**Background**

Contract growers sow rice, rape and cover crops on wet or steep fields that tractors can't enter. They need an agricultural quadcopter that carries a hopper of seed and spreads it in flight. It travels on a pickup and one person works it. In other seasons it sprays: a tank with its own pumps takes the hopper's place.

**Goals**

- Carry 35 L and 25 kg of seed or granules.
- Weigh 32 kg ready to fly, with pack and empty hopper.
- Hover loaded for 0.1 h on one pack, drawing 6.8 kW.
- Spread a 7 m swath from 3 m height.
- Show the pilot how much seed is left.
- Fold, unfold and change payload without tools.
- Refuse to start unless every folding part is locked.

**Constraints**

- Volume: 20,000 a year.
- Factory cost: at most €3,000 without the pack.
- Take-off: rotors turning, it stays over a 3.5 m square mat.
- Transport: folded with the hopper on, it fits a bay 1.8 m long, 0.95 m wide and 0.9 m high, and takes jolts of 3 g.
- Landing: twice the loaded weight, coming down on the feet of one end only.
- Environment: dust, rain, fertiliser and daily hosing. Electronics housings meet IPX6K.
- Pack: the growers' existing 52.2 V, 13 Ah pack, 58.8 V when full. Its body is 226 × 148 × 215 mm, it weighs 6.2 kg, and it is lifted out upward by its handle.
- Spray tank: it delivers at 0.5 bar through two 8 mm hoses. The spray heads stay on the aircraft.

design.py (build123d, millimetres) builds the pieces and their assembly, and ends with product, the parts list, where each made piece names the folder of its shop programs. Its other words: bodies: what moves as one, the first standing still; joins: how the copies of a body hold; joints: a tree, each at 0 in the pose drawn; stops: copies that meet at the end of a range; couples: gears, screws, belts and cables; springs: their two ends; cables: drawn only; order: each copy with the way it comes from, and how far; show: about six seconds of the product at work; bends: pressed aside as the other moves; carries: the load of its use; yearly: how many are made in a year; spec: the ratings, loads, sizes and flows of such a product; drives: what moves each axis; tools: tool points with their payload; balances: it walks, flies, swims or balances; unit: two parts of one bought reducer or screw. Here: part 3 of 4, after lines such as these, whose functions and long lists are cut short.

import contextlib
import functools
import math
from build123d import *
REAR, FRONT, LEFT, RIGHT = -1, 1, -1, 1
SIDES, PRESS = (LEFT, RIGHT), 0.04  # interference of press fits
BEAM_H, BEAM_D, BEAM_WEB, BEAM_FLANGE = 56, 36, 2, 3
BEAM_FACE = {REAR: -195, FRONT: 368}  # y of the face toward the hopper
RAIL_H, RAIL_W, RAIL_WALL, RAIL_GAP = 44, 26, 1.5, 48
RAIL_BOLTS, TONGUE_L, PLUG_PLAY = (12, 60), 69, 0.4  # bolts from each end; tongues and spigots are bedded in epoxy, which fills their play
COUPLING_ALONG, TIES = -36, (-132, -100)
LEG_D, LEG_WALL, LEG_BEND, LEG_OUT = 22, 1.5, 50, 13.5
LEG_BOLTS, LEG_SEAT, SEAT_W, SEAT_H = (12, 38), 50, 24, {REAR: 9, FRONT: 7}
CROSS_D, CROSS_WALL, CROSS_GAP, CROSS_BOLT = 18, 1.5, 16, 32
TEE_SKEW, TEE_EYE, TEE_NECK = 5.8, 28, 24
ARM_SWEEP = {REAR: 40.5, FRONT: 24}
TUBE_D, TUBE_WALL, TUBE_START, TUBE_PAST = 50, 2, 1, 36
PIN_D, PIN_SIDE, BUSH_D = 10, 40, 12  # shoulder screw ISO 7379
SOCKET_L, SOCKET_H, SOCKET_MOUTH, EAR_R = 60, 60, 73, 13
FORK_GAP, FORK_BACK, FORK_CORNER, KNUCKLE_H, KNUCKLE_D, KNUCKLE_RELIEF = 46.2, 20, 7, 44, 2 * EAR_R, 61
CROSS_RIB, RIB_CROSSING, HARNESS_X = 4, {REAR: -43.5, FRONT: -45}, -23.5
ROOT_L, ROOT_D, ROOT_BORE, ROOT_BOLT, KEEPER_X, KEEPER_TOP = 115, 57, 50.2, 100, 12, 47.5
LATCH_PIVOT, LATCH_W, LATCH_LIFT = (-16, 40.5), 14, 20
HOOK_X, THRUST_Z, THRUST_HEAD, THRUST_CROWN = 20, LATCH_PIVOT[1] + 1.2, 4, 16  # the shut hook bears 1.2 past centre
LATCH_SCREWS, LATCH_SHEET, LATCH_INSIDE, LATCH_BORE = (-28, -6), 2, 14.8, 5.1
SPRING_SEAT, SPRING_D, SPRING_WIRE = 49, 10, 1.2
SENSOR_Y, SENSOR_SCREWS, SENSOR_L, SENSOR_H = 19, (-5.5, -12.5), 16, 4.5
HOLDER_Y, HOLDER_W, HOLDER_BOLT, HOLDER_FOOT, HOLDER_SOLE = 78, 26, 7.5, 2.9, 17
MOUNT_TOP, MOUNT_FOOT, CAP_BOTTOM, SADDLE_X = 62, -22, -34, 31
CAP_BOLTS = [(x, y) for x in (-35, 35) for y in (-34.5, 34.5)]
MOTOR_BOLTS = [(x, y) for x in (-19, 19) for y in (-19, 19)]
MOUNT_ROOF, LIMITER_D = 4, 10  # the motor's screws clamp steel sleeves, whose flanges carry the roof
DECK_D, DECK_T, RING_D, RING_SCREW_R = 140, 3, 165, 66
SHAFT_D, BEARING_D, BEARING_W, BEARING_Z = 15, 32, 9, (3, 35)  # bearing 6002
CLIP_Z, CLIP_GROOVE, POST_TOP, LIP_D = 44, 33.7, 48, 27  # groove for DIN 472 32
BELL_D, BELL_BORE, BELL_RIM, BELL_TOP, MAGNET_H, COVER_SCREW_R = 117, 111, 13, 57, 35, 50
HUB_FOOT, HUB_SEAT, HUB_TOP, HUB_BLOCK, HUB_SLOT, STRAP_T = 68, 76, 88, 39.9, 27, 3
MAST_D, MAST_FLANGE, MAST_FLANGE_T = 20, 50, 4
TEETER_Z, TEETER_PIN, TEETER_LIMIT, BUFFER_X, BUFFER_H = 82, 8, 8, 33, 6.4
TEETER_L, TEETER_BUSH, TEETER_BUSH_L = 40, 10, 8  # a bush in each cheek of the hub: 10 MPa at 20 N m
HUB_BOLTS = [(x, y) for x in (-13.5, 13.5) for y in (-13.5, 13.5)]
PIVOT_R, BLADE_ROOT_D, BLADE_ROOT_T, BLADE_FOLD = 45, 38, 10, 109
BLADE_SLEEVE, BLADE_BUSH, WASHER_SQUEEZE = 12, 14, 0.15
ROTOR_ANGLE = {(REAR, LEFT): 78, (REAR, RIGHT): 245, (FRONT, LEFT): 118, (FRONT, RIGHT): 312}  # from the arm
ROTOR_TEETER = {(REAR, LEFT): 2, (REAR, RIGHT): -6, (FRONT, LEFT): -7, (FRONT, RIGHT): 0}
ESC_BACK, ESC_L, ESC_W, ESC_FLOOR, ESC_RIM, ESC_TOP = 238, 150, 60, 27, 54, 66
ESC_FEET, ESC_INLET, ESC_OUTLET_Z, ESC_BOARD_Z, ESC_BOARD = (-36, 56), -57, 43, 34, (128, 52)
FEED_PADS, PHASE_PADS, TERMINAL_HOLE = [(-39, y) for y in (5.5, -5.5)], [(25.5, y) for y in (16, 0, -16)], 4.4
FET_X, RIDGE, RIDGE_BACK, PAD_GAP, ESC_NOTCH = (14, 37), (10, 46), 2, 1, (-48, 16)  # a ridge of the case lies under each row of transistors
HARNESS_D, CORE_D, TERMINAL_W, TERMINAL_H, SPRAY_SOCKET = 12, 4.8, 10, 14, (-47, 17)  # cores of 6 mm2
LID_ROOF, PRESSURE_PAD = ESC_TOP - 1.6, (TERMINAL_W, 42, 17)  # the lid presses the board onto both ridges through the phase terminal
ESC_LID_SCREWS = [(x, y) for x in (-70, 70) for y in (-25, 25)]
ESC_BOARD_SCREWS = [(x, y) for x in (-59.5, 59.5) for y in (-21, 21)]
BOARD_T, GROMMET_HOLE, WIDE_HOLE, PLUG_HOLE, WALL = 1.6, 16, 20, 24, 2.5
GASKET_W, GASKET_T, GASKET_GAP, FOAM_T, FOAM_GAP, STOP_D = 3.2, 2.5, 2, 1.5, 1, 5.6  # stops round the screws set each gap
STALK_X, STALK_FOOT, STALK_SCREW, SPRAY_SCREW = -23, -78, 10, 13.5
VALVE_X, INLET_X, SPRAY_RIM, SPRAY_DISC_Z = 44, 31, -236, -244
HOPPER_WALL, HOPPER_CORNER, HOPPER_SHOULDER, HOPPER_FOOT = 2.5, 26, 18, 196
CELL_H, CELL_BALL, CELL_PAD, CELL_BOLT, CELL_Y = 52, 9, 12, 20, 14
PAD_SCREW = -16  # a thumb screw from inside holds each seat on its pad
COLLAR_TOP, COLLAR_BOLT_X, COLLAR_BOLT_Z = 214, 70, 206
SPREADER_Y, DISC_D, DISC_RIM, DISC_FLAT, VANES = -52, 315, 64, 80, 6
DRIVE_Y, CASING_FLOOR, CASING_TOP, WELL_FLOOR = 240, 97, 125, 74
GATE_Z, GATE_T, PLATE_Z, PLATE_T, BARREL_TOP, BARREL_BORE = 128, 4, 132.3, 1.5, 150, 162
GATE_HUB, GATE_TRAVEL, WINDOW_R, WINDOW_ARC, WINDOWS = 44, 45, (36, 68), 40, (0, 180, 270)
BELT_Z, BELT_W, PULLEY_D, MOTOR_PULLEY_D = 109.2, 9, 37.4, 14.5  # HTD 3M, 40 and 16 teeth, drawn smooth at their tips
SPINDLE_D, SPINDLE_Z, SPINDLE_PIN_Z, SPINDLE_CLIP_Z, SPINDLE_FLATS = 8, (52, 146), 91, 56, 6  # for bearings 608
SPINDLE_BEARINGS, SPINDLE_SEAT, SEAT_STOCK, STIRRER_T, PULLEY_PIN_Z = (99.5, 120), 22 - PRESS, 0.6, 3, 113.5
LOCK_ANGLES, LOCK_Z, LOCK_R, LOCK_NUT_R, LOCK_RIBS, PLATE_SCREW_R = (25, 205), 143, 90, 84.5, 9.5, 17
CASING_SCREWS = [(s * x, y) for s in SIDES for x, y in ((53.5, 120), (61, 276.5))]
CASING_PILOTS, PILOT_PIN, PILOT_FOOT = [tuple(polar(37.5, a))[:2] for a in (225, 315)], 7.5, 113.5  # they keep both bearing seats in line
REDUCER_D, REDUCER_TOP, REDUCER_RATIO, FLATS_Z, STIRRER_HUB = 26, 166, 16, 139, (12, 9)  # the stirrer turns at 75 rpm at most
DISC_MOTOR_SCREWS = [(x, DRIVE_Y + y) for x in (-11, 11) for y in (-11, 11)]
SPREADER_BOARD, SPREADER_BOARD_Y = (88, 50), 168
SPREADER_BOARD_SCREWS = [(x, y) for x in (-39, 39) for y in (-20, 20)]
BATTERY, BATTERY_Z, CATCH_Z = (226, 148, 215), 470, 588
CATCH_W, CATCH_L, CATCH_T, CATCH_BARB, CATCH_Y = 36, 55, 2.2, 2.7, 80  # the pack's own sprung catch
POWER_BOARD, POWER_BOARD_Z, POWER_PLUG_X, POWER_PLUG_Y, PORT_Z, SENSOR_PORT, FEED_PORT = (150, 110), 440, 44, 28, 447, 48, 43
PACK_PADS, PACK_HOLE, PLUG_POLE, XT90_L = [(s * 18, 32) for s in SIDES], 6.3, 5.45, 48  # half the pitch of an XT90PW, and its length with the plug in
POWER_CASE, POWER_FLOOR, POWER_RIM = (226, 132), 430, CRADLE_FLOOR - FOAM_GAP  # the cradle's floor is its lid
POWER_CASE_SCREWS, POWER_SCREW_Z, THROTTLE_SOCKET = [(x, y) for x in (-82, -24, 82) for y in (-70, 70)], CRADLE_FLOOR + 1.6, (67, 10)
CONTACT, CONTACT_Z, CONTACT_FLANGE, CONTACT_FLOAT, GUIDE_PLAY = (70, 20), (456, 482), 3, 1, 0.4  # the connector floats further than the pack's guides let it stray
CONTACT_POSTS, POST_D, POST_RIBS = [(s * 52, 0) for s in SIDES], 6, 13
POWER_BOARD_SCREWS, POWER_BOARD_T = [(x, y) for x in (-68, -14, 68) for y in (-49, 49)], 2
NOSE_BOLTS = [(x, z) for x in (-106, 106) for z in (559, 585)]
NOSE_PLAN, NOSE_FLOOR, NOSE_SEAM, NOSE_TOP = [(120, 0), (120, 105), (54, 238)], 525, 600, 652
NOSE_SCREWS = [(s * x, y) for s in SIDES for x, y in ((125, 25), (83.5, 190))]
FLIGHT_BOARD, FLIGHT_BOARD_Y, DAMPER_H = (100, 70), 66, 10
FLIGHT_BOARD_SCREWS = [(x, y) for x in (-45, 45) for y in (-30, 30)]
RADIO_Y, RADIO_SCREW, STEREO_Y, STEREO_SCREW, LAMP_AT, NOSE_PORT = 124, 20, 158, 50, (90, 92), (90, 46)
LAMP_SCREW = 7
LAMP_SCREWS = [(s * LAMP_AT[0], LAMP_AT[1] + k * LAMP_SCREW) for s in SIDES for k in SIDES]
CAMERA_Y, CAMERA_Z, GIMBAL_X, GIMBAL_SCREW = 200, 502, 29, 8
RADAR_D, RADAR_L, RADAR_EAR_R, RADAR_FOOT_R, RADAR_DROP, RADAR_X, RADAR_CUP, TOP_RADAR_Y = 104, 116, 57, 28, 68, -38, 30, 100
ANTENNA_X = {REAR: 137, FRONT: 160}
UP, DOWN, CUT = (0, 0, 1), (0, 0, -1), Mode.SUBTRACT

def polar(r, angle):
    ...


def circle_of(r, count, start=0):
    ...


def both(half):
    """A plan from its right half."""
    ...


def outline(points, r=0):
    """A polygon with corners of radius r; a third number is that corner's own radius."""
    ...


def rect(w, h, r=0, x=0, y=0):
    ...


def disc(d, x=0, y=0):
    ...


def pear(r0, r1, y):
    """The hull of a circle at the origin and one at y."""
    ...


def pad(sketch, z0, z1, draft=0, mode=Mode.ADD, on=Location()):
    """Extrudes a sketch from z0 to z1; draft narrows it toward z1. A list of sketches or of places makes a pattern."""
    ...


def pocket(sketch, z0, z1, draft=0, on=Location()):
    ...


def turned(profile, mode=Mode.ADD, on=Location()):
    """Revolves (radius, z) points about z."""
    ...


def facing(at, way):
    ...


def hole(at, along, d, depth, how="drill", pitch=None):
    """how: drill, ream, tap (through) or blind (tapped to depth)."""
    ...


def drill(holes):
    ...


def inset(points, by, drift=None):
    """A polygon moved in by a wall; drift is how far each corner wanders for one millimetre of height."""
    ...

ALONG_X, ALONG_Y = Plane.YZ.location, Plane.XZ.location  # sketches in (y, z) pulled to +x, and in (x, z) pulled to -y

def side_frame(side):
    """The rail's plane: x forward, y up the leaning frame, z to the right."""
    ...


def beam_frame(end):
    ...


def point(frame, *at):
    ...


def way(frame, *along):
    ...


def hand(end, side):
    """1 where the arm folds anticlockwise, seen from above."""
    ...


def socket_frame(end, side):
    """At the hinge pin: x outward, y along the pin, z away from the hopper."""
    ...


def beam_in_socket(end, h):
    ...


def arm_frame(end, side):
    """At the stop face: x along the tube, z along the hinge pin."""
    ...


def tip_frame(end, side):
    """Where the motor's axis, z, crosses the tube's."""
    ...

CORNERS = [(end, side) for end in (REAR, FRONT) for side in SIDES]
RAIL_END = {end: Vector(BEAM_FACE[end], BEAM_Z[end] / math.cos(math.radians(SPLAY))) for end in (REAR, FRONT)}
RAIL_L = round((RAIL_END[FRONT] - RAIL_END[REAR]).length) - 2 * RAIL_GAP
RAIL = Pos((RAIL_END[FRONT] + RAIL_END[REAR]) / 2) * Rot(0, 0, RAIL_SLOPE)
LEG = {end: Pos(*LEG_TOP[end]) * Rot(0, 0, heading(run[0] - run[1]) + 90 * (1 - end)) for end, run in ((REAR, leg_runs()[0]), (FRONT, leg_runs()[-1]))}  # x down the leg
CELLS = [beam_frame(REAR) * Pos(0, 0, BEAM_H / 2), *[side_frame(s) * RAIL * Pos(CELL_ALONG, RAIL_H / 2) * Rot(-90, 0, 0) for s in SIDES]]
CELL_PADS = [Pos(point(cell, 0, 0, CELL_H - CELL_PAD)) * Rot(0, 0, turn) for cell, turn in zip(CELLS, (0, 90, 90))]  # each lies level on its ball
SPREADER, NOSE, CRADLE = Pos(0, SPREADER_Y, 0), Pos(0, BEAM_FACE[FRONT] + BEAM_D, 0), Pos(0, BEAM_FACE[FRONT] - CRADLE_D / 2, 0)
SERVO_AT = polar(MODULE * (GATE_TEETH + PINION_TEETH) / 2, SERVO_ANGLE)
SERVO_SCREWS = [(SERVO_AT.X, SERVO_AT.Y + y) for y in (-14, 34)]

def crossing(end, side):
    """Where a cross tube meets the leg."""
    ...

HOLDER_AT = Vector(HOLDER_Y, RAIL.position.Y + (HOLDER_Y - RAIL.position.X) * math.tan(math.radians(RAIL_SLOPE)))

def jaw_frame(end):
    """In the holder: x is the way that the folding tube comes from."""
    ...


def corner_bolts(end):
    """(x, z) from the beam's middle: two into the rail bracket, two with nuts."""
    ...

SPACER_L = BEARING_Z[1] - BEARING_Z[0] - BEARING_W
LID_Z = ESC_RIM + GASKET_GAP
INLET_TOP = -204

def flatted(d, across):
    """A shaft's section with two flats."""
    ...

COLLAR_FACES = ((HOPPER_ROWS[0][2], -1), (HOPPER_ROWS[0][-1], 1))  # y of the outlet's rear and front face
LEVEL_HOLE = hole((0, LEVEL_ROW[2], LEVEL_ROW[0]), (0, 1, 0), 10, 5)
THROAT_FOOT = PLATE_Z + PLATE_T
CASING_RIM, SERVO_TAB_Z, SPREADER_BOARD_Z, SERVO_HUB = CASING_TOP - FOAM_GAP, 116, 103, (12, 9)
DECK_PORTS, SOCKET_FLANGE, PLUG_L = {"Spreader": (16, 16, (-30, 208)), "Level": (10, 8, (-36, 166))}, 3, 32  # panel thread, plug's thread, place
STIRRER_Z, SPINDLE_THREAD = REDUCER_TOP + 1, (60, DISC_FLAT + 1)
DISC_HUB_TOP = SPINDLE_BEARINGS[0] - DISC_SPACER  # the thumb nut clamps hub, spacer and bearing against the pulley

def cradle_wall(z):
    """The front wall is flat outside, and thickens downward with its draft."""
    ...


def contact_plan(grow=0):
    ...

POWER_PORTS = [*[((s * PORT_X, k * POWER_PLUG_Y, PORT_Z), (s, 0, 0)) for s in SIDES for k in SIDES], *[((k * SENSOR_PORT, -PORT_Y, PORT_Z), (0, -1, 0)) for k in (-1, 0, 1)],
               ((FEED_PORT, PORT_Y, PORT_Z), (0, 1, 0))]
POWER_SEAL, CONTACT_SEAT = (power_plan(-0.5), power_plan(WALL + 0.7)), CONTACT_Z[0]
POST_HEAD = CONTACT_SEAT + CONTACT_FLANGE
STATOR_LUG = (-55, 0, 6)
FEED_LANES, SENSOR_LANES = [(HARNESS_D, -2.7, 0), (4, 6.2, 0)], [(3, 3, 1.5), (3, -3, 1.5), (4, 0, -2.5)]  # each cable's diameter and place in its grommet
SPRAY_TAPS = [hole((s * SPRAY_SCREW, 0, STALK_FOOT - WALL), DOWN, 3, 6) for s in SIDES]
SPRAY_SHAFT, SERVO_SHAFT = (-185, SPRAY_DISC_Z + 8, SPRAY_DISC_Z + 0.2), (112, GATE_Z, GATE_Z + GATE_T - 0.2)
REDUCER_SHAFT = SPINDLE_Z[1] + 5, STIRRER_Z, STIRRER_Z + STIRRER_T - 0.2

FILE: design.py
def make_reducer_case():
    with BuildPart() as p:
        turned([(0, THROAT_FOOT), (21, THROAT_FOOT), (21, THROAT_FOOT + 2), (REDUCER_D / 2, THROAT_FOOT + 2), (REDUCER_D / 2, REDUCER_TOP, 3), (0, REDUCER_TOP)])
        pocket(disc(STIRRER_HUB[0] + 0.06), THROAT_FOOT, REDUCER_TOP)
        pocket([disc(3.2, *at) for at in circle_of(PLATE_SCREW_R, 3, 90)], THROAT_FOOT, THROAT_FOOT + 2)
    return p.part


def make_reducer_input():
    with BuildPart() as p:
        pad(disc(STIRRER_HUB[0]), FLATS_Z + 0.5, REDUCER_SHAFT[0] - 0.5)
        pocket(flatted(SPINDLE_D + 0.1, SPINDLE_FLATS + 0.1), FLATS_Z, SPINDLE_Z[1])
    return p.part


def make_atomizer_motor():
    with BuildPart() as p:
        pad(disc(36), STALK_FOOT - WALL, -215)
        pocket(disc(8.06), SPRAY_SHAFT[0], -215)
        drill(SPRAY_TAPS)
    return p.part


def make_valve():
    with BuildPart() as p:
        turned([(2, 14), (3.5, 14), (3.5, 9), (5, 9), (5, 0), (9, 0), (9, -22), (12, -24), (12, -44), (7, -46), (7, -54), (2, -54)])
        pad(disc(14, 0, -34), 6, 22, on=ALONG_Y)
    return p.part


def make_servo_case():
    with BuildPart() as p:
        pad(rect(20, 40, 2, 0, 10), 101, CASING_RIM)
        pad(rect(16, 55, 2, 0, 10), SERVO_TAB_Z, SERVO_TAB_Z + 2.5)
        pocket(disc(SERVO_HUB[0] + 0.06), SERVO_SHAFT[0], CASING_TOP)
        for x, y in SERVO_SCREWS:
            pocket(disc(3.2, 0, y - SERVO_AT.Y), SERVO_TAB_Z, CASING_TOP)
    return p.part


DISC_MOTOR_TAPS = [hole((x, y - DRIVE_Y, WELL_FLOOR + WALL), UP, 3, 7) for x, y in DISC_MOTOR_SCREWS]


def make_disc_motor():
    with BuildPart() as p:
        pad(disc(58), WELL_FLOOR + WALL, 105)
        pocket(disc(6.06), 85, 105)
        drill(DISC_MOTOR_TAPS)
    return p.part


def make_disc_motor_shaft():
    with BuildPart() as p:
        pad(disc(6), 85, 106.5)
        pad(flatted(6, 5), 106.5, 120)
    return p.part


def pulley(d, bore, pinned=False):
    z0, z1 = SPINDLE_BEARINGS[0] + 7, SPINDLE_BEARINGS[1]
    with BuildPart() as p:
        turned([(0, z0), (6, z0), (6, BELT_Z - 1.2), (d / 2 + 2, BELT_Z - 1.2), (d / 2 + 2, BELT_Z - 0.3), (d / 2, BELT_Z - 0.3), (d / 2, BELT_Z + BELT_W + 0.3),
                (d / 2 + 2, BELT_Z + BELT_W + 0.3), (d / 2 + 2, z1 - 0.6), (6, z1 - 0.6), (6, z1), (0, z1)])
        pocket(bore, z0, z1)
        drill([hole((0, -d / 2, PULLEY_PIN_Z), (0, 1, 0), 3, d)] * pinned)
    return p.part


def make_safety_clip():
    with BuildPart() as p:
        with BuildLine() as wire:
            FilletPolyline((0, 10), (0, -17), (7, -17), (7, -11), (2.8, -4.5), (3.82, -1.5), (3.82, 1.5), (2.8, 4.5), (5.5, 10), radius=2.5)
        with BuildSketch(Plane((0, 10, 0), z_dir=(0, 1, 0))):
            Circle(0.8)
        sweep(path=wire.wire())
    return p.part


def make_belt():
    with BuildPart() as p:
        pad(pear(PULLEY_D / 2 + 1.3, MOTOR_PULLEY_D / 2 + 1.3, DRIVE_Y), BELT_Z, BELT_Z + BELT_W)
        pocket(pear(PULLEY_D / 2, MOTOR_PULLEY_D / 2, DRIVE_Y), BELT_Z, BELT_Z + BELT_W)
    return p.part


def make_battery_connector():
    """Its ears slide under two washers, and its tapered top finds the pack's pocket."""
    with BuildPart() as p:
        pad(contact_plan(), *CONTACT_Z)
        chamfer(p.edges().group_by(Axis.Z)[-1], 2)
        pad(contact_plan(7), CONTACT_SEAT, POWER_RIM)
        pad(rect(2 * CONTACT_POSTS[1][0] + 16, 16, 4), CONTACT_SEAT, POST_HEAD)
        pocket([disc(POST_D + 2 * CONTACT_FLOAT, *at) for at in CONTACT_POSTS], CONTACT_SEAT, POST_HEAD)
    return p.part


CATCH_ROOT = CATCH_Z - BATTERY_Z - CATCH_L - 0.4


def make_battery():
    w, d, h = BATTERY
    with BuildPart() as p:
        pad(rect(w, d, 12), 0, h)
        fillet(p.edges().group_by(Axis.Z)[-1], 8)
        pad(outline(both([(78, h - 1), (66, h + 42, 14)])), -12, 12, on=ALONG_Y)
        pocket(outline(both([(60, h), (53, h + 27, 8)])), -13, 13, on=ALONG_Y)
        pad(disc(16, 0, -45), h, h + 2)  # power button
        for k in range(-3, 4):
            pocket(rect(8, 4, 0, 22 * k, -d / 2), 85, h - 20)
        y, back, z = CATCH_Y, CATCH_Y - CATCH_T, CATCH_ROOT + CATCH_L
        pad(outline([(d / 2 - 1, CATCH_ROOT - 18), (y, CATCH_ROOT - 6), (y, z - 9), (y + CATCH_BARB, z - 2), (y + CATCH_BARB, z), (y, z), (y, z + 28, 1), (back, z + 28, 1),
                     (back, CATCH_ROOT, 1.5), (d / 2 - 1, CATCH_ROOT)]), -CATCH_W / 2, CATCH_W / 2, on=ALONG_X)
        pocket(contact_plan(0.2), 0, CONTACT_Z[1] - BATTERY_Z)
    return p.part


RADAR_TAPS = [hole((*at, 0), UP, 3, 7) for at in circle_of(RADAR_FOOT_R, 3, 30)]


def make_radar():
    with BuildPart() as p:
        pad(disc(74), 0, 24)
        pad(rect(76, 18, 3), 24, 108)
        pocket(disc(24), 0, 4)
        drill(RADAR_TAPS)
    return p.part


RADIO_TAPS = [hole((s * RADIO_SCREW, 0, 0), UP, 3, 7) for s in SIDES]
STEREO_TAPS = [hole((s * STEREO_SCREW, 0, 0), DOWN, 3, 7) for s in SIDES]
GIMBAL_TAPS = [hole((GIMBAL_X, s * GIMBAL_SCREW, NOSE_FLOOR - CAMERA_Z), DOWN, 3, 7) for s in SIDES]
DAMPER_TAPS = [hole((0, 0, 0), UP, 3, 4.2), hole((0, 0, DAMPER_H), DOWN, 3, 5)]


def make_radio():
    with BuildPart() as p:
        pad(rect(70, 32, 3), 0, 16)
        drill(RADIO_TAPS)
    return p.part


def make_stereo_camera():
    with BuildPart() as p:
        pad(rect(156, 26, 5), 0, -26)
        for s in SIDES:
            pad(disc(16, s * 62, -13), -12, -17, on=ALONG_Y)
        drill(STEREO_TAPS)
    return p.part


def make_gimbal_servo():
    with BuildPart() as p:
        pad(rect(22, 26, 3, GIMBAL_X), -12, NOSE_FLOOR - CAMERA_Z)
        pocket(disc(6.06), 17, 32, on=ALONG_X)
        drill(GIMBAL_TAPS)
    return p.part


def make_gimbal_shaft():
    with BuildPart() as p:
        pad(disc(6), 14, 32, on=ALONG_X)
        pad(flatted(6, 5), 6, 14, on=ALONG_X)
    return p.part


CAMERA_TAP = hole((10, 0, -14), UP, 3, 11.5)


def set_screw(d, length):
    with BuildPart() as p:
        turned([(0, -length), (d / 3, -length), (d / 2, d / 6 - length), (d / 2, 0), (0, 0)])
        pocket(outline(circle_of(0.29 * d, 6)), 0, -2)
    return p.part


def make_pilot_camera():
    with BuildPart() as p:
        pad(rect(28, 28, 8), -14, 14, on=ALONG_X)
        pad(disc(16), -13, -20, on=ALONG_Y)
        pocket(flatted(6.05, 5.05), 6, 14, on=ALONG_X)
        drill([CAMERA_TAP])
    return p.part


LAMP_TAPS = [hole((0, s * LAMP_SCREW, 0), DOWN, 3, 7) for s in SIDES]


def make_lamp():
    with BuildPart() as p:
        turned([(0, -12), (14, -12, 4), (17, 14), (0, 14)], on=facing((0, 0, -19), (0, 1, 0)))
        pad(rect(12, 21, 2), 0, -9)
        drill(LAMP_TAPS)
    return p.part


def make_cable_tie():
    """Round the rail and the loom on its outer face."""
    round_loom = lambda t: outline(inset(both([(RAIL_H / 2, -RAIL_W / 2), (RAIL_H / 2, RAIL_W / 2), (3, RAIL_W / 2 + HARNESS_D + 1.5)]), -t), 1 + t)
    with BuildPart() as p:
        pad(round_loom(1.2), -2.4, 2.4)
        pad(rect(5, 7, 1, RAIL_H / 2 + 3), -3.8, 3.8)
        pocket(round_loom(0), -3, 3)
    return p.part


def make_damper():
    with BuildPart() as p:
        pad(disc(8), 0, DAMPER_H)
        drill(DAMPER_TAPS)
    return p.part


# ======== Where each copy sits, what it moves with, and how it goes in
PLACES, BODIES, JOINS, STEPS = {}, {"frame": []}, [], [[]]
JOINTS, STOPS, DRIVES, SPRINGS, BENDS, CABLES = [], [], [], [], [], []


def put_all(piece, places, body="frame", come=UP, travel=60, **joins):
    """One step of the assembly. come: where the copies come from, in the first one's own axes. joins: kind=copy."""
    names = []
    for place in places:
        PLACES.setdefault(piece, []).append(place)
        names.append(f"{piece}-{len(PLACES[piece])}")
        JOINS.extend([names[-1], other, kind] for kind, other in joins.items())
    BODIES.setdefault(body, []).extend(names)
    STEPS[-1].append({"put": list(names), "from": way(places[0], *come).normalized(), "travel": travel})
    return names


def put(piece, place, *how, **joins):
    return put_all(piece, [place], *how, **joins)[0]


def together():
    """The last two steps are one: the fixed and the moving part of a bought unit."""
    last = STEPS[-1].pop()
    STEPS[-1][-1]["put"] += last["put"]


def detour(*moves):
    """The last step goes round a corner: its moves, from its place outward."""
    STEPS[-1][-1] = {"put": STEPS[-1][-1]["put"], "path": moves}


@contextlib.contextmanager
def group(name, come, travel):
    STEPS.append([])
    yield
    steps = STEPS.pop()
    STEPS[-1] += [{"group": name, "steps": steps}, {"put": ["@" + name], "from": Vector(come), "travel": travel}]


def fasten(piece, frame, points, out=UP, body="frame"):
    """Screws, nuts or washers that bear at these points of a frame, on a face that looks toward out."""
    length = float(piece.rpartition("x")[2]) if "x" in piece else 10
    return put_all(piece, [frame * facing(at, out) for at in points], body, UP, length + 4)


def bolt(piece, frame, points, out, grip, body="frame"):
    """Screws through a grip, with locknuts."""
    fasten(piece, frame, points, out, body)
    fasten("Locknut " + piece.split()[-1].partition("x")[0], frame, [Vector(at) - Vector(out) * grip for at in points], -Vector(out), body)


def level(points, z):
    return [(x, y, z) for x, y in points]


def hinge(name, on, frame, axis=UP, **more):
    JOINTS.append({"name": name, "type": "hinge", "on": on, "moves": name, "at": frame.position, "axis": way(frame, *axis), **more})


def corner_name(end, side):
    return f"{'front' if end == FRONT else 'rear'} {'left' if side == LEFT else 'right'}"


def socket_name(end, side):
    return corner_name(end, side).capitalize() + " socket"


def tee_frame(end, side):
    """x along the cross tube, inward; y near the leg's axis."""
    inward, down = Vector(-side, 0, 0), way(side_frame(side) * LEG[end], 1, 0, 0)
    return Plane(crossing(end, side), x_dir=inward, z_dir=down.cross(inward)).location


REAR_RADAR = Plane((RADAR_X, crossing(REAR, RIGHT).Y, crossing(REAR, RIGHT).Z - RADAR_DROP), x_dir=(0, 1, 0), z_dir=(1, 0, 0)).location


def holder_frame(side):
    return side_frame(side) * Pos(HOLDER_AT + (0, 0, side * RAIL_W / 2)) * Rot(0, -90 * side, 0)

def coupling_frame(side):
    """Under the rail, where a spray hose is parked while the hopper is on."""
    return side_frame(side) * RAIL * facing((COUPLING_ALONG, -RAIL_H / 2, 0), (0, -1, 0))


def antenna_frame(end, side):
    return beam_frame(end) * facing((side * ANTENNA_X[end], 0, -BEAM_H / 2), DOWN)


def fit_beam(end):
    beam = put("Rear beam" if end == REAR else "Front beam", beam_frame(end))
    if end == REAR:
        put_all("Rivet nut", [antenna_frame(end, side) for side in SIDES], crimp=beam)
    else:
        put_all("Beam sleeve", [facing((x, BEAM_FACE[end], z), (0, 1, 0)) for x, z in NOSE_BOLTS])
    for side in SIDES:
        put(socket_name(end, side), socket_frame(end, side), "frame", way(beam_in_socket(end, hand(end, side)), 1, 0, 0), 90, glue=beam)


def fit_frame():
    fit_beam(REAR)
    for side in SIDES:
        with group(f"side frame {side + 2}", (0, 1, 0), 60):
            rail = put("Side rail", side_frame(side) * RAIL)
            for end, piece in ((REAR, "Rear bracket"), (FRONT, "Front bracket")):
                put(piece, side_frame(side) * Pos(RAIL_END[end]), "frame", way(RAIL, end, 0, 0), 90, glue=rail)
            bolt("Button screw M5x35", side_frame(side) * RAIL, [(s * (RAIL_L / 2 - x), 0, -side * RAIL_W / 2) for s in SIDES for x in RAIL_BOLTS], (0, 0, -side), RAIL_W)
            put_all("Rail sleeve", [holder_frame(side) * facing((-RAIL_W, 0, s * HOLDER_BOLT), (1, 0, 0)) for s in SIDES], "frame", UP, 30)
            put("Arm holder", holder_frame(side), "frame", (1, 0, 0))
            for s in SIDES:
                bolt("Button screw M5x35", holder_frame(side), [(-RAIL_W, 0, s * HOLDER_BOLT)], (-1, 0, 0), RAIL_W + HOLDER_FOOT - 0.04)
                detour(way(holder_frame(side), 9, 0, 0), way(holder_frame(side), 0, 0, s * 40))
            put("Rivet nut", coupling_frame(side), crimp=rail)
            put("Hose coupling", coupling_frame(side) * Pos(0, 0, 1))
    with group("front beam", (0, 1, 0), 60):
        fit_beam(FRONT)
    for end in (REAR, FRONT):
        heads = [(s * x, end * BEAM_D / 2, z) for x, z in corner_bolts(end) for s in SIDES]
        fasten("Screw M6x50", beam_frame(end), heads[:4], (0, end, 0))
        bolt("Screw M6x45", beam_frame(end), heads[4:], (0, end, 0), BEAM_D)
    for cell, ball, wall in zip(CELLS, CELL_PADS, (BEAM_FLANGE, RAIL_WALL, RAIL_WALL)):
        put("Load cell", cell)
        put("Load pad", ball)
        together()
        put_all("Screw M5x12", [cell * facing((s * CELL_BOLT, 0, -wall), DOWN) for s in SIDES], "frame", UP, 70)


def fit_radar(frame, floor, seat):
    put("Radar", frame * Pos(0, 0, floor))
    fasten("Screw M3x8", frame, level(circle_of(RADAR_FOOT_R, 3, 30), floor - WALL), DOWN)
    put("Radome gasket", frame, "frame", UP, 130, glue=seat)
    put("Radome", frame * Pos(0, 0, FOAM_GAP), "frame", UP, 130)
    fasten("Tapping screw 2.9x9.5", frame, level(circle_of(RADAR_EAR_R, 3, 30), FOAM_GAP + 2))


def fit_landing_gear():
    for side in SIDES:
        loop = side_frame(side) * Pos(0, 0, side * LEG_OUT)
        with group(f"landing loop {side + 2}", DOWN, 560):
            tube = put("Landing loop", loop)
            for end in LEG:
                put("Tube plug", loop * LEG[end] * ALONG_X, "frame", DOWN, 15, press=tube)
        detour((side * 20, 0, 0), (0, 0, -560))
        for end in LEG:
            cap = loop * LEG[end] * Rot(90 - 90 * side, 0, 0)
            put("Leg cap", cap, "frame", UP, 20)
            bolt("Screw M5x40", cap, [(x, 0, 14) for x in LEG_BOLTS], UP, 31)
    put("Front cross tube", Pos(0, *tuple(crossing(FRONT, RIGHT))[1:]), "frame", (0, 1, 0))
    with group("rear radar", (0, -1, 0), 120):
        put("Rear cross tube", Pos(0, *tuple(crossing(REAR, RIGHT))[1:]))
        base = put("Radar base", REAR_RADAR, "frame", DOWN, 190)
        put("Radar grommet", REAR_RADAR * facing((0, 0, -RADAR_CUP), DOWN), snap=base)
        fit_radar(REAR_RADAR, WALL - RADAR_CUP, base)
        bolt("Screw M4x35", REAR_RADAR, [(-12.66, RADAR_DROP, -RADAR_CUP / 2)], (-1, 0, 0), 25.32)
    for end, side in CORNERS:
        tee = tee_frame(end, side)
        put("Left tee half", tee * Rot(0, 0, -TEE_SKEW))
        put("Right tee half", tee * Rot(0, 0, -TEE_SKEW) * Rot(180, 0, 0))
        bolt("Screw M4x35", tee, [(0, 0, TEE_EYE / 2)], UP, TEE_EYE)
        bolt("Screw M4x30", tee, [(CROSS_BOLT, 0, TEE_NECK / 2)], UP, TEE_NECK)


PILOT = NOSE * Pos(0, FLIGHT_BOARD_Y, NOSE_FLOOR + WALL + DAMPER_H)
CAMERA, TOP_RADAR = NOSE * Pos(0, CAMERA_Y, CAMERA_Z), NOSE * Pos(0, TOP_RADAR_Y, NOSE_TOP + FOAM_GAP)


def fit_power():
    """It goes up under the cradle once the leads are plugged in."""
    top = POWER_BOARD_Z + POWER_BOARD_T
    with group("power case", DOWN, 490):
        case = put("Power case", CRADLE)
        for name, (at, out) in zip(["Harness"] * 4 + ["Left sensor", "Spreader", "Right sensor", "Supply"], POWER_PORTS):
            put(name + " grommet", CRADLE * Plane(at, x_dir=Vector(UP).cross(Vector(out)), z_dir=out).location, snap=case)
        with group("power board", UP, 60):
            power = put("Power board", CRADLE * Pos(0, 0, POWER_BOARD_Z))
            put("Pack terminal", CRADLE * Pos(0, PACK_PADS[0][1], top) * Rot(0, 0, 90), solder=power)
            put_all("Power plug", [CRADLE * Pos(side * (POWER_PLUG_X - 2.5 + XT90_L / 2), end * POWER_PLUG_Y, top) for end, side in CORNERS], solder=power)
        fasten("Tapping screw 2.9x9.5", CRADLE, level(POWER_BOARD_SCREWS, top))
        connector = put("Battery connector", CRADLE)
        fasten("Pinion washer", CRADLE, level(CONTACT_POSTS, POST_HEAD))
        fasten("Tapping screw 2.9x8", CRADLE, level(CONTACT_POSTS, POST_HEAD + 0.8))
        put("Connector seal", CRADLE * Pos(0, 0, POWER_RIM), glue=connector)
        put("Power gasket", CRADLE * Pos(0, 0, POWER_RIM), glue=case)
    fasten("Tapping screw 3.5x13", CRADLE, level(POWER_CASE_SCREWS, POWER_SCREW_Z))


def fit_electrics():
    inside = NOSE_FLOOR + WALL
    put("Battery cradle", CRADLE)
    detour((0, -10, 0), (0, 0, 220))
    with group("nose", (0, 1, 0), 60):
        tray = put("Nose tray", NOSE)
        for s, name in zip(SIDES, ("Left", "Right")):
            put(name + " nose grommet", NOSE * Pos(s * NOSE_PORT[0], NOSE_PORT[1], NOSE_FLOOR) * Rot(0, 180, 0), snap=tray)
        put_all("Damper", [PILOT * Pos(*at, -DAMPER_H) for at in FLIGHT_BOARD_SCREWS], "frame", UP, 90)
        fasten("Screw M3x6", PILOT, level(FLIGHT_BOARD_SCREWS, -DAMPER_H - WALL), DOWN)
        put("Flight board", PILOT, "frame", UP, 90)
        fasten("Screw M3x6", PILOT, level(FLIGHT_BOARD_SCREWS, BOARD_T))
        put("Radio", NOSE * Pos(0, RADIO_Y, inside), "frame", UP, 90)
        fasten("Screw M3x8", NOSE, [(s * RADIO_SCREW, RADIO_Y, NOSE_FLOOR) for s in SIDES], DOWN)
        put("Stereo camera", NOSE * Pos(0, STEREO_Y, NOSE_FLOOR), "frame", DOWN)
        fasten("Screw M3x8", NOSE, [(s * STEREO_SCREW, STEREO_Y, inside) for s in SIDES])
        servo, shaft = put("Gimbal servo", CAMERA, "frame", DOWN), put("Gimbal shaft", CAMERA, "camera")
        together()
        fasten("Screw M3x8", NOSE, [(GIMBAL_X, CAMERA_Y + s * GIMBAL_SCREW, inside) for s in SIDES])
        put("Pilot camera", CAMERA, "camera", (-1, 0, 0))
        put("Set screw", CAMERA * facing((10, 0, -10.5), DOWN), "camera", UP, 15)
        put_all("Lamp", [NOSE * Pos(s * LAMP_AT[0], LAMP_AT[1], NOSE_FLOOR) for s in SIDES], "frame", DOWN)
        fasten("Screw M3x8", NOSE, level(LAMP_SCREWS, inside))
    hinge("camera", "frame", CAMERA, (1, 0, 0), range=[-90, 15])
    DRIVES.append({"joint": "camera", "by": [servo, shaft], "rated": 0.15, "peak": 0.35, "speed": 200})
    for x, z in NOSE_BOLTS:
        behind, tray_wall = BEAM_D + cradle_wall(z - 3), WALL + (NOSE_SEAM - z + 3) / 72.5
        bolt("Button screw M5x50", NOSE, [(x, -behind, z)], (0, -1, 0), behind + tray_wall)
    put("Nose gasket", NOSE * Pos(0, 0, NOSE_SEAM), glue=tray)
    with group("nose cover", UP, 60):
        fit_radar(TOP_RADAR, 0, put("Nose cover", NOSE * Pos(0, 0, FOAM_GAP)))
    fasten("Tapping screw 3.5x13", NOSE, level(NOSE_SCREWS, NOSE_SEAM + FOAM_GAP + 2))
    put_all("Link antenna", [antenna_frame(end, side) * Pos(0, 0, 1 if end == REAR else 0) for end, side in CORNERS], "frame", UP, 20)
    put_all("Positioning antenna", [beam_frame(FRONT) * Pos(s * ANTENNA_X[FRONT], 0, BEAM_H / 2) for s in SIDES])


def fit_motor(name, tip, arm, rotor, angle):
    motor = tip * Pos(0, 0, MOUNT_TOP)
    spun = motor * Rot(0, 0, angle)
    with group(name + " motor", way(tip, *UP), 80):
        base = put("Motor base", motor, arm)
        for z in BEARING_Z:
            if z == BEARING_Z[1]:
                put("Outer spacer", motor * Pos(0, 0, z - SPACER_L), arm)
                put("Inner spacer", motor * Pos(0, 0, z - SPACER_L), rotor)
            put("Motor bearing outer ring", motor * Pos(0, 0, z), arm, press=base)
            put("Motor bearing inner ring", motor * Pos(0, 0, z), rotor)
            together()
        put("Circlip", motor * Pos(0, 0, CLIP_Z), arm, snap=base)
        stator = put("Stator", motor, arm, glue=base)
        with group(name + " bell", way(tip, *UP), 80):
            bell = put("Motor bell", spun, rotor)
            put("Motor shaft", motor, rotor, press=bell)
            magnets = put("Magnet ring", motor * Pos(0, 0, BELL_RIM), rotor, DOWN, glue=bell)
        fasten("Shaft washer", motor, [(0, 0, BEARING_Z[0])], DOWN, rotor)
        fasten("Screw M6x12", motor, [(0, 0, BEARING_Z[0] - 1.6)], DOWN, rotor)
        put("Motor guard", motor, arm, DOWN)
        fasten("Screw M3x6", motor, level(circle_of(RING_SCREW_R, 3, 30), -2), DOWN, arm)
        put("Motor mount", tip, arm, DOWN)
        fasten("Compression limiter", motor, level(MOTOR_BOLTS, -MOUNT_ROOF), DOWN, arm)
        fasten("Screw M6x16", motor, level(MOTOR_BOLTS, -MOUNT_ROOF - 1), DOWN, arm)
        put("Rotor cover", spun, rotor)
        fasten("Screw M3x5", spun, level(circle_of(COVER_SCREW_R, 3, 30), BELL_TOP + 1.6), UP, rotor)
    hinge(rotor, arm, motor)
    DRIVES.append({"joint": rotor, "by": [stator, magnets], "rated": 12, "peak": 20, "speed": 15000})  # 0.2 N m/A; 48 rpm/V at 52 V


def fit_atomizer(name, mount, arm):
    spinner, tip = name + " atomizer", mount * Pos(STALK_X, 0, 0)
    put("Atomizer housing", tip, arm)
    motor, shaft = put("Atomizer motor", tip, arm, DOWN, 170), put("Atomizer shaft", tip, spinner)
    together()
    put("Atomizer stalk", tip, arm)
    fasten("Screw M3x10", tip, [(s * SPRAY_SCREW, 0, STALK_FOOT + 3) for s in SIDES], UP, arm)
    put("Atomizer disc", tip, spinner, DOWN)
    fasten("Washer M3", tip, [(0, 0, SPRAY_DISC_Z)], DOWN, spinner)
    fasten("Screw M3x8", tip, [(0, 0, SPRAY_DISC_Z - 0.8)], DOWN, spinner)
    put("Valve", tip * Pos(VALVE_X, 0, STALK_FOOT), arm, DOWN, 30)
    fasten("Thin nut M10", tip, [(VALVE_X, 0, STALK_FOOT + 3)], UP, arm)
    put("Mount cap", mount, arm)
    fasten("Tapping screw 4.2x13", tip, [(0, s * STALK_SCREW, CAP_BOTTOM + WALL) for s in SIDES], UP, arm)
    hinge(spinner, arm, tip * Pos(0, 0, SPRAY_SHAFT[0]))
    DRIVES.append({"joint": spinner, "by": [motor, shaft], "rated": 0.05, "peak": 0.12, "speed": 84000})


def fit_controller(end, tip, arm, tube):
    esc = tip * Pos(-ESC_BACK, 0, 0)
    put_all("Rivet nut", [esc * Pos(x, 0, TUBE_D / 2) for x in ESC_FEET], arm, crimp=tube)
    case = put("Controller case", esc, arm)
    fasten("Sealing washer", esc, [(x, 0, ESC_FLOOR + 2) for x in ESC_FEET], UP, arm)
    fasten("Button screw M5x12", esc, [(x, 0, ESC_FLOOR + 3) for x in ESC_FEET], UP, arm)
    put("Rear feed grommet" if end == REAR else "Front feed grommet", esc * Pos(ESC_INLET, 0, ESC_FLOOR + 2), arm, snap=case)
    put("Phase grommet", esc * facing((ESC_L / 2 - 0.1, 0, ESC_OUTLET_Z), (1, 0, 0)), arm, UP, 20, snap=case)
    put_all("Thermal pad", [esc * Pos(x - RIDGE_BACK, 0, ESC_BOARD_Z - PAD_GAP) for x in FET_X], arm, glue=case)
    with group(arm + " controller", way(esc, *UP), 60):
        card = put("Controller board", esc * Pos(0, 0, ESC_BOARD_Z), arm)
        for piece, pads in (("Feed terminal", FEED_PADS), ("Phase terminal", PHASE_PADS)):
            put(piece, esc * Pos(pads[0][0], 0, ESC_BOARD_Z + BOARD_T), arm, solder=card)
    fasten("Screw M3x6", esc, level(ESC_BOARD_SCREWS, ESC_BOARD_Z + BOARD_T), UP, arm)
    put("Controller gasket", esc * Pos(0, 0, ESC_RIM), arm)
    with group(arm + " controller lid", way(esc, *UP), 60):
        lid = put("Controller lid", esc, arm)
        put("Pressure pad", esc * Pos(PHASE_PADS[0][0], 0, LID_ROOF - PRESSURE_PAD[2]), arm, DOWN, glue=lid)
    fasten("Screw M3x8", esc, level(ESC_LID_SCREWS, LID_Z + 2), UP, arm)


def stowed(end, side):
    """Both blades lie together: at the rear beyond the arm, at the front back along it."""
    name, pointing = corner_name(end, side), 0 if end == REAR else 180 + 4 * hand(end, side)
    return {name + " rotor": math.remainder(pointing + 90 - ROTOR_ANGLE[end, side], 360), name + " blade 1": -91, name + " blade 2": 91}


def sensor_frame(end, side):
    return arm_frame(end, side) * Pos(0, hand(end, side) * SENSOR_Y, SOCKET_H / 2)


def fold_angle(end):
    return 90 + ARM_SWEEP[end]


def fit_arm(end, side):
    name, h, root_at, tip = corner_name(end, side), hand(end, side), arm_frame(end, side), tip_frame(end, side)
    arm, latch, rotor, socket = name + " arm", name + " latch", name + " rotor", socket_name(end, side) + "-1"
    pin = root_at * Pos(0, h * PIN_SIDE, 0)
    liner = put("Holder liner", holder_frame(side) * jaw_frame(end), "frame", UP, 40, glue=f"Arm holder-{SIDES.index(side) + 1}")
    with group(name + " tube", way(root_at, 1, 0, 0), 60):
        root = put("Arm root", root_at * Rot(90 - 90 * h, 0, 0), arm)
        for s in SIDES:
            put("Hinge bush", pin * facing((0, 0, s * KNUCKLE_H / 2), (0, 0, s)), arm, press=root)
        tube = put("Rear tube" if end == REAR else name.capitalize() + " tube", tip, arm, (1, 0, 0), 130, glue=root)
        bolt("Screw M5x65", root_at, [(ROOT_BOLT, -h * ROOT_D / 2, 0)], (0, -h, 0), ROOT_D, arm)
        with group(name + " thrust screw", way(root_at, 1, 0, 0), 14):  # it is set until the lever shuts with about 50 N, a draw of 1 kN
            thrust = put("Thrust screw", root_at * facing((HOOK_X - THRUST_HEAD, 0, THRUST_Z), (1, 0, 0)), arm)
            put("Thin nut M5", root_at * facing((KEEPER_X - 0.08, 0, THRUST_Z), (1, 0, 0)), arm, DOWN, 14)
    put("Hinge pin", pin * Pos(0, 0, SOCKET_H / 2), "frame", UP, 80)
    fasten("Locknut M8", pin, [(0, 0, -SOCKET_H / 2)], DOWN)

    put("Arm sensor", sensor_frame(end, side))
    put("Latch base", root_at)
    floor = SOCKET_H / 2 + LATCH_SHEET
    fasten("Screw M4x8", root_at, [(x, 0, floor) for x in LATCH_SCREWS])
    spring = put("Latch spring", root_at * Pos(LATCH_SCREWS[0], 0, floor))
    lever = put("Latch lever", root_at * Rot(90, 0, 0), latch, (0, 1, 0))
    cheek = LATCH_INSIDE / 2 + LATCH_SHEET
    bolt("Screw M5x25", root_at, [(LATCH_PIVOT[0], h * cheek, LATCH_PIVOT[1])], (0, h, 0), 2 * cheek)
    fasten("Screw M3x8", sensor_frame(end, side), [(x, 0, SENSOR_H) for x in SENSOR_SCREWS])
    hinge(latch, "frame", root_at * Pos(LATCH_PIVOT[0], 0, LATCH_PIVOT[1]), (0, -1, 0), range=[0, LATCH_LIFT])
    SPRINGS.append({"copy": spring, "from": ["frame", point(root_at, LATCH_SCREWS[0], 0, floor)], "to": [latch, point(root_at, LATCH_SCREWS[0], 0, SPRING_SEAT)]})
    first = {} if end == FRONT else {corner_name(FRONT, side) + " latch": LATCH_LIFT, corner_name(FRONT, side) + " arm": fold_angle(FRONT)}
    hinge(arm, "frame", pin, (0, 0, h), range=[0, fold_angle(end)], holds_by=[lever, thrust], after={**stowed(FRONT, side), **stowed(REAR, side), **first, latch: LATCH_LIFT})
    STOPS.extend([{"joint": arm, "at": 0, "between": [root, socket]}, {"joint": arm, "at": fold_angle(end), "between": [tube, liner]}, {"joint": latch, "at": 0, "between": [lever, root]}])
    BENDS.append([liner, tube])

    fit_motor(name, tip, arm, rotor, ROTOR_ANGLE[end, side])
    if end == REAR:
        with group(name + " spray head", way(tip, *DOWN), 60):
            fit_atomizer(name, tip, arm)
    else:
        put("Mount cap", tip, arm, DOWN)
    for s, pair in zip(SIDES, (CAP_BOLTS[::2], CAP_BOLTS[1::2])):
        bolt("Screw M4x25", tip, level(pair, CAP_BOTTOM), DOWN, MOUNT_FOOT + 4 - CAP_BOTTOM, arm)
        detour(way(tip, 0, 0, 12), way(tip, 0, s * 70, 0))
    bolt("Screw M5x70", tip, [(0, -29.68, 0)], (0, -1, 0), 59.36, arm)
    fit_controller(end, tip, arm, tube)


def fit_rotor(end, side):
    name, tilt = corner_name(end, side), ROTOR_TEETER[end, side]
    rotor, seesaw, mast = name + " rotor", name + " teeter", tip_frame(end, side) * Pos(0, 0, MOUNT_TOP) * Rot(0, 0, ROTOR_ANGLE[end, side])
    pin = mast * Pos(0, 0, TEETER_Z)
    hub = pin * Rot(0, tilt, 0) * Pos(0, 0, -TEETER_Z)
    put("Rotor mast", mast, rotor)
    fasten("Button screw M5x12", mast, level(HUB_BOLTS, BELL_TOP + MAST_FLANGE_T), UP, rotor)
    buffers = put_all("Teeter buffer", [mast * Pos(s * BUFFER_X, 0, BELL_TOP) for s in SIDES], rotor, glue=f"Motor bell-{CORNERS.index((end, side)) + 1}")
    with group(name + " hub", way(mast, *UP), 60):
        yoke = put("Blade hub", hub, seesaw)
        for s in SIDES:
            put("Teeter bush", pin * facing((0, s * (HUB_BLOCK / 2 - TEETER_BUSH_L), 0), (0, s, 0)), seesaw, UP, 15, press=yoke)
    put("Teeter pin", pin * facing((0, TEETER_L / 2, 0), (0, 1, 0)), rotor)
    fasten("Locknut M6", pin, [(0, -TEETER_L / 2, 0)], (0, -1, 0), rotor)
    put("Set screw M5x8", pin * Pos(0, 0, TEETER_PIN / 2 - 0.02 + 8), rotor, UP, 30)
    hinge(seesaw, rotor, pin, (0, 1, 0), range=[-TEETER_LIMIT - tilt, TEETER_LIMIT - tilt], holds_by="load")
    BENDS.extend([buffer, yoke] for buffer in buffers)
    for k in (1, 2):
        pivot, body = hub * Rot(0, 0, 180 * (k - 1)) * Pos(PIVOT_R, 0, TEETER_Z), f"{name} blade {k}"
        put("Blade sleeve", pivot * Pos(0, 0, HUB_SEAT - TEETER_Z), seesaw)  # the bolt clamps the strap on it
        washer = put("Blade washer", pivot * Pos(0, 0, HUB_SEAT - TEETER_Z), seesaw)
        with group(body, way(pivot, *UP), 60):
            sense = "CCW" if hand(end, side) > 0 else "CW"
            leaf = put("Blade " + sense, pivot, body)
            put("Blade panel " + sense, pivot, body, DOWN, 15, glue=leaf)
            put("Blade bush", pivot * Pos(0, 0, -BLADE_ROOT_T / 2), body, UP, 15, press=leaf)
        put("Blade washer", pivot * Pos(0, 0, BLADE_ROOT_T / 2 - WASHER_SQUEEZE), seesaw)  # the strap squeezes both washers
        hinge(body, seesaw, pivot, range=[-BLADE_FOLD, BLADE_FOLD], holds_by=[washer, leaf])
    put("Blade strap", hub * Pos(0, 0, HUB_TOP), seesaw, Vector(UP).rotate(Axis.Y, -tilt))
    fasten("Button screw M5x12", hub, level(HUB_BOLTS, HUB_TOP + STRAP_T), UP, seesaw)
    fasten("Blade bolt M8x23", hub, [(s * PIVOT_R, 0, HUB_TOP + STRAP_T) for s in SIDES], UP, seesaw)


def fit_spreader():
    at, drive, servo = SPREADER, SPREADER * Pos(0, DRIVE_Y), SPREADER * Pos(SERVO_AT)
    cross = lambda z, length: at * facing((0, -length / 2, z), (0, 1, 0))
    with group("hopper", UP, 520):
        hopper = put("Hopper", Location())
        put("Level sensor", facing(LEVEL_HOLE["at"], (0, -1, 0)), "frame", UP, 20, snap=hopper)
        put("Hopper throat", Location(), "frame", DOWN)
        for y, k in COLLAR_FACES:
            bolt("Button screw M5x12", Location(), [(s * COLLAR_BOLT_X, y + k * 3.36, COLLAR_BOLT_Z) for s in SIDES], (0, k, 0), 3.36 + HOPPER_WALL)
            detour((0, -100 - y, 0), (0, 0, 620))
    for ball in CELL_PADS:
        seat = ball * Pos(PAD_SCREW, 0, CELL_PAD + HOPPER_WALL)
        put("Lock knob", seat)
        detour((0, 0, 16), (-0.5 * seat.position.X, -140 - seat.position.Y, 0), (0, 0, 340))
    put("Hopper lid", Location(), snap=hopper)
    with group("spreader", DOWN, 60):
        casing = put("Drive casing", at)
        motor, rotor = put("Disc motor", drive), put("Disc motor shaft", drive, "disc motor")
        together()
        fasten("Screw M3x8", at, level(DISC_MOTOR_SCREWS, WELL_FLOOR), DOWN)
        put("Motor pulley", drive, "disc motor", press=rotor)
        put("Spreader board", at * Pos(0, SPREADER_BOARD_Y, SPREADER_BOARD_Z))
        fasten("Tapping screw 2.9x8", at * Pos(0, SPREADER_BOARD_Y), level(SPREADER_BOARD_SCREWS, SPREADER_BOARD_Z + BOARD_T))
        case, output = put("Gate servo", servo), put("Gate servo shaft", servo, "gate pinion")
        together()
        fasten("Tapping screw 2.9x9.5", at, level(SERVO_SCREWS, SERVO_TAB_Z + 2.5))
        put("Disc bearing outer ring", at * Pos(0, 0, SPINDLE_BEARINGS[0]), press=casing)
        put("Disc bearing inner ring", at * Pos(0, 0, SPINDLE_BEARINGS[0]), "disc")
        together()
        with group("spindle", UP, 90):
            shaft = put("Disc shaft", at, "disc")
            put("Disc pulley", at, "disc")
            put("Pulley pin", cross(PULLEY_PIN_Z, 24), "disc", press=shaft)
        put("Belt", at)
        STEPS[-1][-1] = {"put": ["Belt-1"], "in_place": "wound"}  # laid over both pulleys, then tensioned by the motor's slots
        put("Casing gasket", at * Pos(0, 0, CASING_RIM), glue=casing)
        put("Servo seal", servo * Pos(0, 0, CASING_RIM), glue=case)
        with group("barrel", UP, 70):
            barrel = put("Spreader body", at)
            put("Disc bearing outer ring", at * Pos(0, 0, SPINDLE_BEARINGS[1]), "frame", DOWN, press=barrel)
            put("Disc bearing inner ring", at * Pos(0, 0, SPINDLE_BEARINGS[1]), "disc")
            together()
            put_all("Square nut", [at * Rot(0, 0, a) * Pos(LOCK_NUT_R, 0, LOCK_Z) * ALONG_X for a in LOCK_ANGLES], "frame", (0, 1, 0), 20)
            put("Lip seal", at * Pos(0, 0, PLATE_Z - 4), press=barrel)
            for name, (d, _, port) in DECK_PORTS.items():
                put(name + " socket", at * Pos(*port, CASING_TOP + WALL))
                fasten(f"Thin nut M{d}", at, [(*port, CASING_TOP)], DOWN)
        fasten("Tapping screw 3.5x13", at, level(CASING_SCREWS, CASING_TOP + WALL))
        fasten("Tapping screw 3.5x13", at, level(CASING_PILOTS, PILOT_FOOT - WALL), DOWN)
        put("Gate", at * Pos(0, 0, GATE_Z), "gate")
        put("Gate pinion", servo * Pos(0, 0, GATE_Z), "gate pinion")
        fasten("Pinion washer", servo, [(0, 0, GATE_Z + GATE_T)], UP, "gate pinion")
        fasten("Screw M3x8", servo, [(0, 0, GATE_Z + GATE_T + 0.8)], UP, "gate pinion")
        put("Outlet plate", at * Pos(0, 0, PLATE_Z))
        put("Reducer case", at)
        put("Reducer input", at, "disc")
        together()
        put("Reducer output", at, "stirrer")
        together()
        fasten("Tapping screw 2.9x9.5", at, level(circle_of(PLATE_SCREW_R, 3, 90), THROAT_FOOT + 2))
        put("Stirrer", at * Pos(0, 0, STIRRER_Z + STIRRER_T) * Rot(0, 180, 0), "stirrer", DOWN)
        fasten("Pinion washer", at, [(0, 0, STIRRER_Z + STIRRER_T)], UP, "stirrer")
        fasten("Screw M3x8", at, [(0, 0, STIRRER_Z + STIRRER_T + 0.8)], UP, "stirrer")
        put("Disc spacer", at * Pos(0, 0, DISC_HUB_TOP), "disc", DOWN)
        put("Drive pin", cross(SPINDLE_PIN_Z, 16), "disc", UP, 20, press=shaft)
        put("Spreader disc", at, "disc", DOWN)
        fasten("Washer M8", at, [(0, 0, DISC_FLAT)], DOWN, "disc")
        put("Thumb nut", at * facing((0, 0, DISC_FLAT - 1.6), DOWN), "disc")
        put("Safety clip", at * Pos(0, 0, SPINDLE_CLIP_Z), "disc", (0, -1, 0), 20, snap=shaft)
    for a in LOCK_ANGLES:
        put("Lock knob", at * facing(polar(LOCK_R + 0.1, a) + (0, 0, LOCK_Z), polar(1, a)), "frame", UP, 16)
    for name, (_, _, port) in DECK_PORTS.items():
        put(name + " plug", at * Pos(*port, CASING_TOP + WALL + SOCKET_FLANGE), "frame", UP, 12)
    hinge("disc", "frame", at * Pos(0, 0, BELT_Z))
    hinge("stirrer", "frame", at * Pos(0, 0, REDUCER_TOP - 5))
    hinge("disc motor", "frame", drive * Pos(0, 0, BELT_Z))
    hinge("gate", "frame", at * Pos(0, 0, GATE_Z), range=[0, GATE_TRAVEL])
    hinge("gate pinion", "frame", servo * Pos(0, 0, GATE_Z))
    DRIVES.append({"joint": "disc", "by": [motor, rotor], "rated": 1.9, "peak": 3, "speed": 7200})  # 0.8 N m and 3000 rpm through 40 : 16
    DRIVES.append({"joint": "gate", "by": [case, output], "rated": 2.5, "peak": 6, "speed": 90})  # 2 N m at stall through 78 : 24


fit_frame()
fit_landing_gear()
fit_electrics()
for corner in CORNERS:
    fit_arm(*corner)
fit_power()
fit_spreader()
for corner in CORNERS:
    fit_rotor(*corner)
put("Battery", CRADLE * Pos(0, 0, BATTERY_Z), "frame", UP, 160, snap="Battery cradle-1")


# ======== Cables and hoses
LEAD, HOSE = "black rubber", "#e08a2c rubber"


def via(frame, *points, body="frame"):
    return [(body, point(frame, *at)) for at in points]


def cable(d, *runs, finish=LEAD):
    """Lays a cable through these corners, each bent as widely as its two straights allow."""
    bodies, at = zip(*[corner for run in runs for corner in run])
    legs = [b - a for a, b in zip(at, at[1:])]
    need = [0, *[math.tan(math.radians(a.get_angle(b)) / 2) for a, b in zip(legs, legs[1:])], 0]
    room = [0.98 * leg.length / max(a + b, 0.01) for leg, a, b in zip(legs, need, need[1:])]
    through = [[bodies[0], at[0], legs[0].normalized()]]
    for k in range(1, len(legs)):
        back = need[k] * min(room[k - 1], room[k], 80)
        through += [[bodies[k], at[k] + leg.normalized() * (s * back), leg.normalized()] for s, leg in zip(SIDES, legs[k - 1:])][:1 + (back > 0.5)]
    CABLES.append({"d": d, "finish": finish, "through": [*through, [bodies[-1], at[-1], legs[-1].normalized()]]})


def mirrored(side, *points, frame=Location()):
    """Points that are given for the right side."""
    return via(frame, *[(side * x, y, z) for x, y, z in points])


def along_rail(side, high, out, *stations):
    """On the rail's outer face, under the cable ties."""
    return via(side_frame(side) * RAIL, *[(x, high, side * (RAIL_W / 2 + out)) for x in stations])


def through_hinge(end, side, high):
    """In at the socket's open side, out at its mouth, and past the root's cross bolt. The loop before it feeds the fold."""
    root, h, sweep = arm_frame(end, side), hand(end, side), math.radians(ARM_SWEEP[end])
    along = (HARNESS_X + PIN_SIDE * math.sin(sweep)) / math.cos(sweep)
    return [*via(socket_frame(end, side), (HARNESS_X, h * high, -44 - high)), *via(root, (along, 0, high)), *via(root, (ROOT_L + 30, 0, high), body=corner_name(end, side) + " arm")]

def wire_arm(end, side):
    arm, tip = corner_name(end, side) + " arm", tip_frame(end, side)
    esc, stalk, port_y = tip * Pos(-ESC_BACK, 0, 0), tip * Pos(STALK_X, 0, 0), CRADLE.position.Y + end * POWER_PLUG_Y
    feed, spray = (ESC_INLET + x for _, x, _ in FEED_LANES)
    top, sheath, fan = ESC_BOARD_Z + BOARD_T, ESC_FLOOR + 4, ESC_L / 2 - 14
    if end == REAR:
        loom = mirrored(side, (212, port_y, PORT_Z), (209, 105, 425)) + along_rail(side, 0, 6.6, -46, -78, -135, -170) + mirrored(side, (214, -68, 346), (241, -147, 346))
    else:
        loom = mirrored(side, (205, port_y, PORT_Z), (222, 256, 510), (215, 268, 586))
    cable(HARNESS_D, mirrored(side, (POWER_PLUG_X - 2.5 + XT90_L, port_y, PORT_Z)), loom, through_hinge(end, side, 9), via(esc, (-130, 0, -16), (feed, 0, -16), (feed, 0, 21), (feed, 0, sheath), body=arm))
    lane, z = end * THROTTLE_SOCKET[1], POWER_BOARD_Z + POWER_BOARD_T + 1.1  # the harness's throttle wires, at both its ends
    cable(2, mirrored(side, *[(POWER_PLUG_X + XT90_L - 1.4, y, PORT_Z) for y in (end * (POWER_PLUG_Y - HARNESS_D / 2), lane)], (THROTTLE_SOCKET[0], lane, z), frame=CRADLE))
    cable(2, via(esc, (feed - 4, 0, sheath), (feed - 4, 0, top + 14), (SPRAY_SOCKET[0], -SPRAY_SOCKET[1], top + 14), (SPRAY_SOCKET[0], -SPRAY_SOCKET[1], top), body=arm))
    for x, y in FEED_PADS:
        cable(CORE_D, via(esc, *[(feed, math.copysign(CORE_D / 2, y), z) for z in (sheath, top + 10.5)], (x - TERMINAL_W / 2, y, top + 10.5), body=arm))
    cable(HARNESS_D, via(esc, (fan, 0, ESC_OUTLET_Z), (95, 0, ESC_OUTLET_Z), (125, 0, 31.2), body=arm), via(tip, (STATOR_LUG[0], 0, 31.2), (STATOR_LUG[0], 0, MOUNT_TOP + STATOR_LUG[2]), body=arm))
    for (x, y), (across, high) in zip(PHASE_PADS, circle_of(CORE_D / math.sqrt(3), 3, -30)):
        cable(CORE_D, via(esc, *[(fan - back, across, ESC_OUTLET_Z + high) for back in (0, 7)], *[(x + TERMINAL_W / 2 + out, y, ESC_OUTLET_Z) for out in (7, 0)], body=arm))
    if end == REAR:
        cable(4, via(esc, (*SPRAY_SOCKET, top + 8), (spray, 0, top + 8), (spray, 0, sheath), (spray, 0, 18), (spray, 0, -6), body=arm), via(stalk, (0, 0, -6), (0, 0, -22), (0, 0, STALK_FOOT - WALL), body=arm))
        cable(8, via(coupling_frame(side), (0, 0, 25), (0, 0, 62)), mirrored(side, (200, -40, 335), (246, -166, 322)), through_hinge(end, side, -9),
              via(esc, (-130, 14, 0), (0, 14, 0), body=arm), via(stalk, (-40, 0, 12), (VALVE_X, 0, 12), (VALVE_X, 0, -16), (VALVE_X, 0, STALK_FOOT + 14), body=arm), finish=HOSE)
        cable(11, via(stalk, (VALVE_X, 0, STALK_FOOT - 54), (VALVE_X, 0, -172), (INLET_X, 0, -194), (INLET_X, 0, INLET_TOP), body=arm), finish=HOSE)


def into_nose(side, lane, socket, top):
    """Up through a grommet in the nose's floor, and down onto a socket. lane: its place in the grommet."""
    x, y = (a + b for a, b in zip(NOSE_PORT, lane))
    return mirrored(side, (x, y, NOSE_FLOOR - 36 - lane[1]), (x, y, NOSE_FLOOR - 6), (x, y, NOSE_FLOOR + 16), (x, y, top), (*socket[:2], top), socket, frame=NOSE)


def on_flight_board(x, y):
    return x, FLIGHT_BOARD_Y + y, PILOT.position.Z + BOARD_T
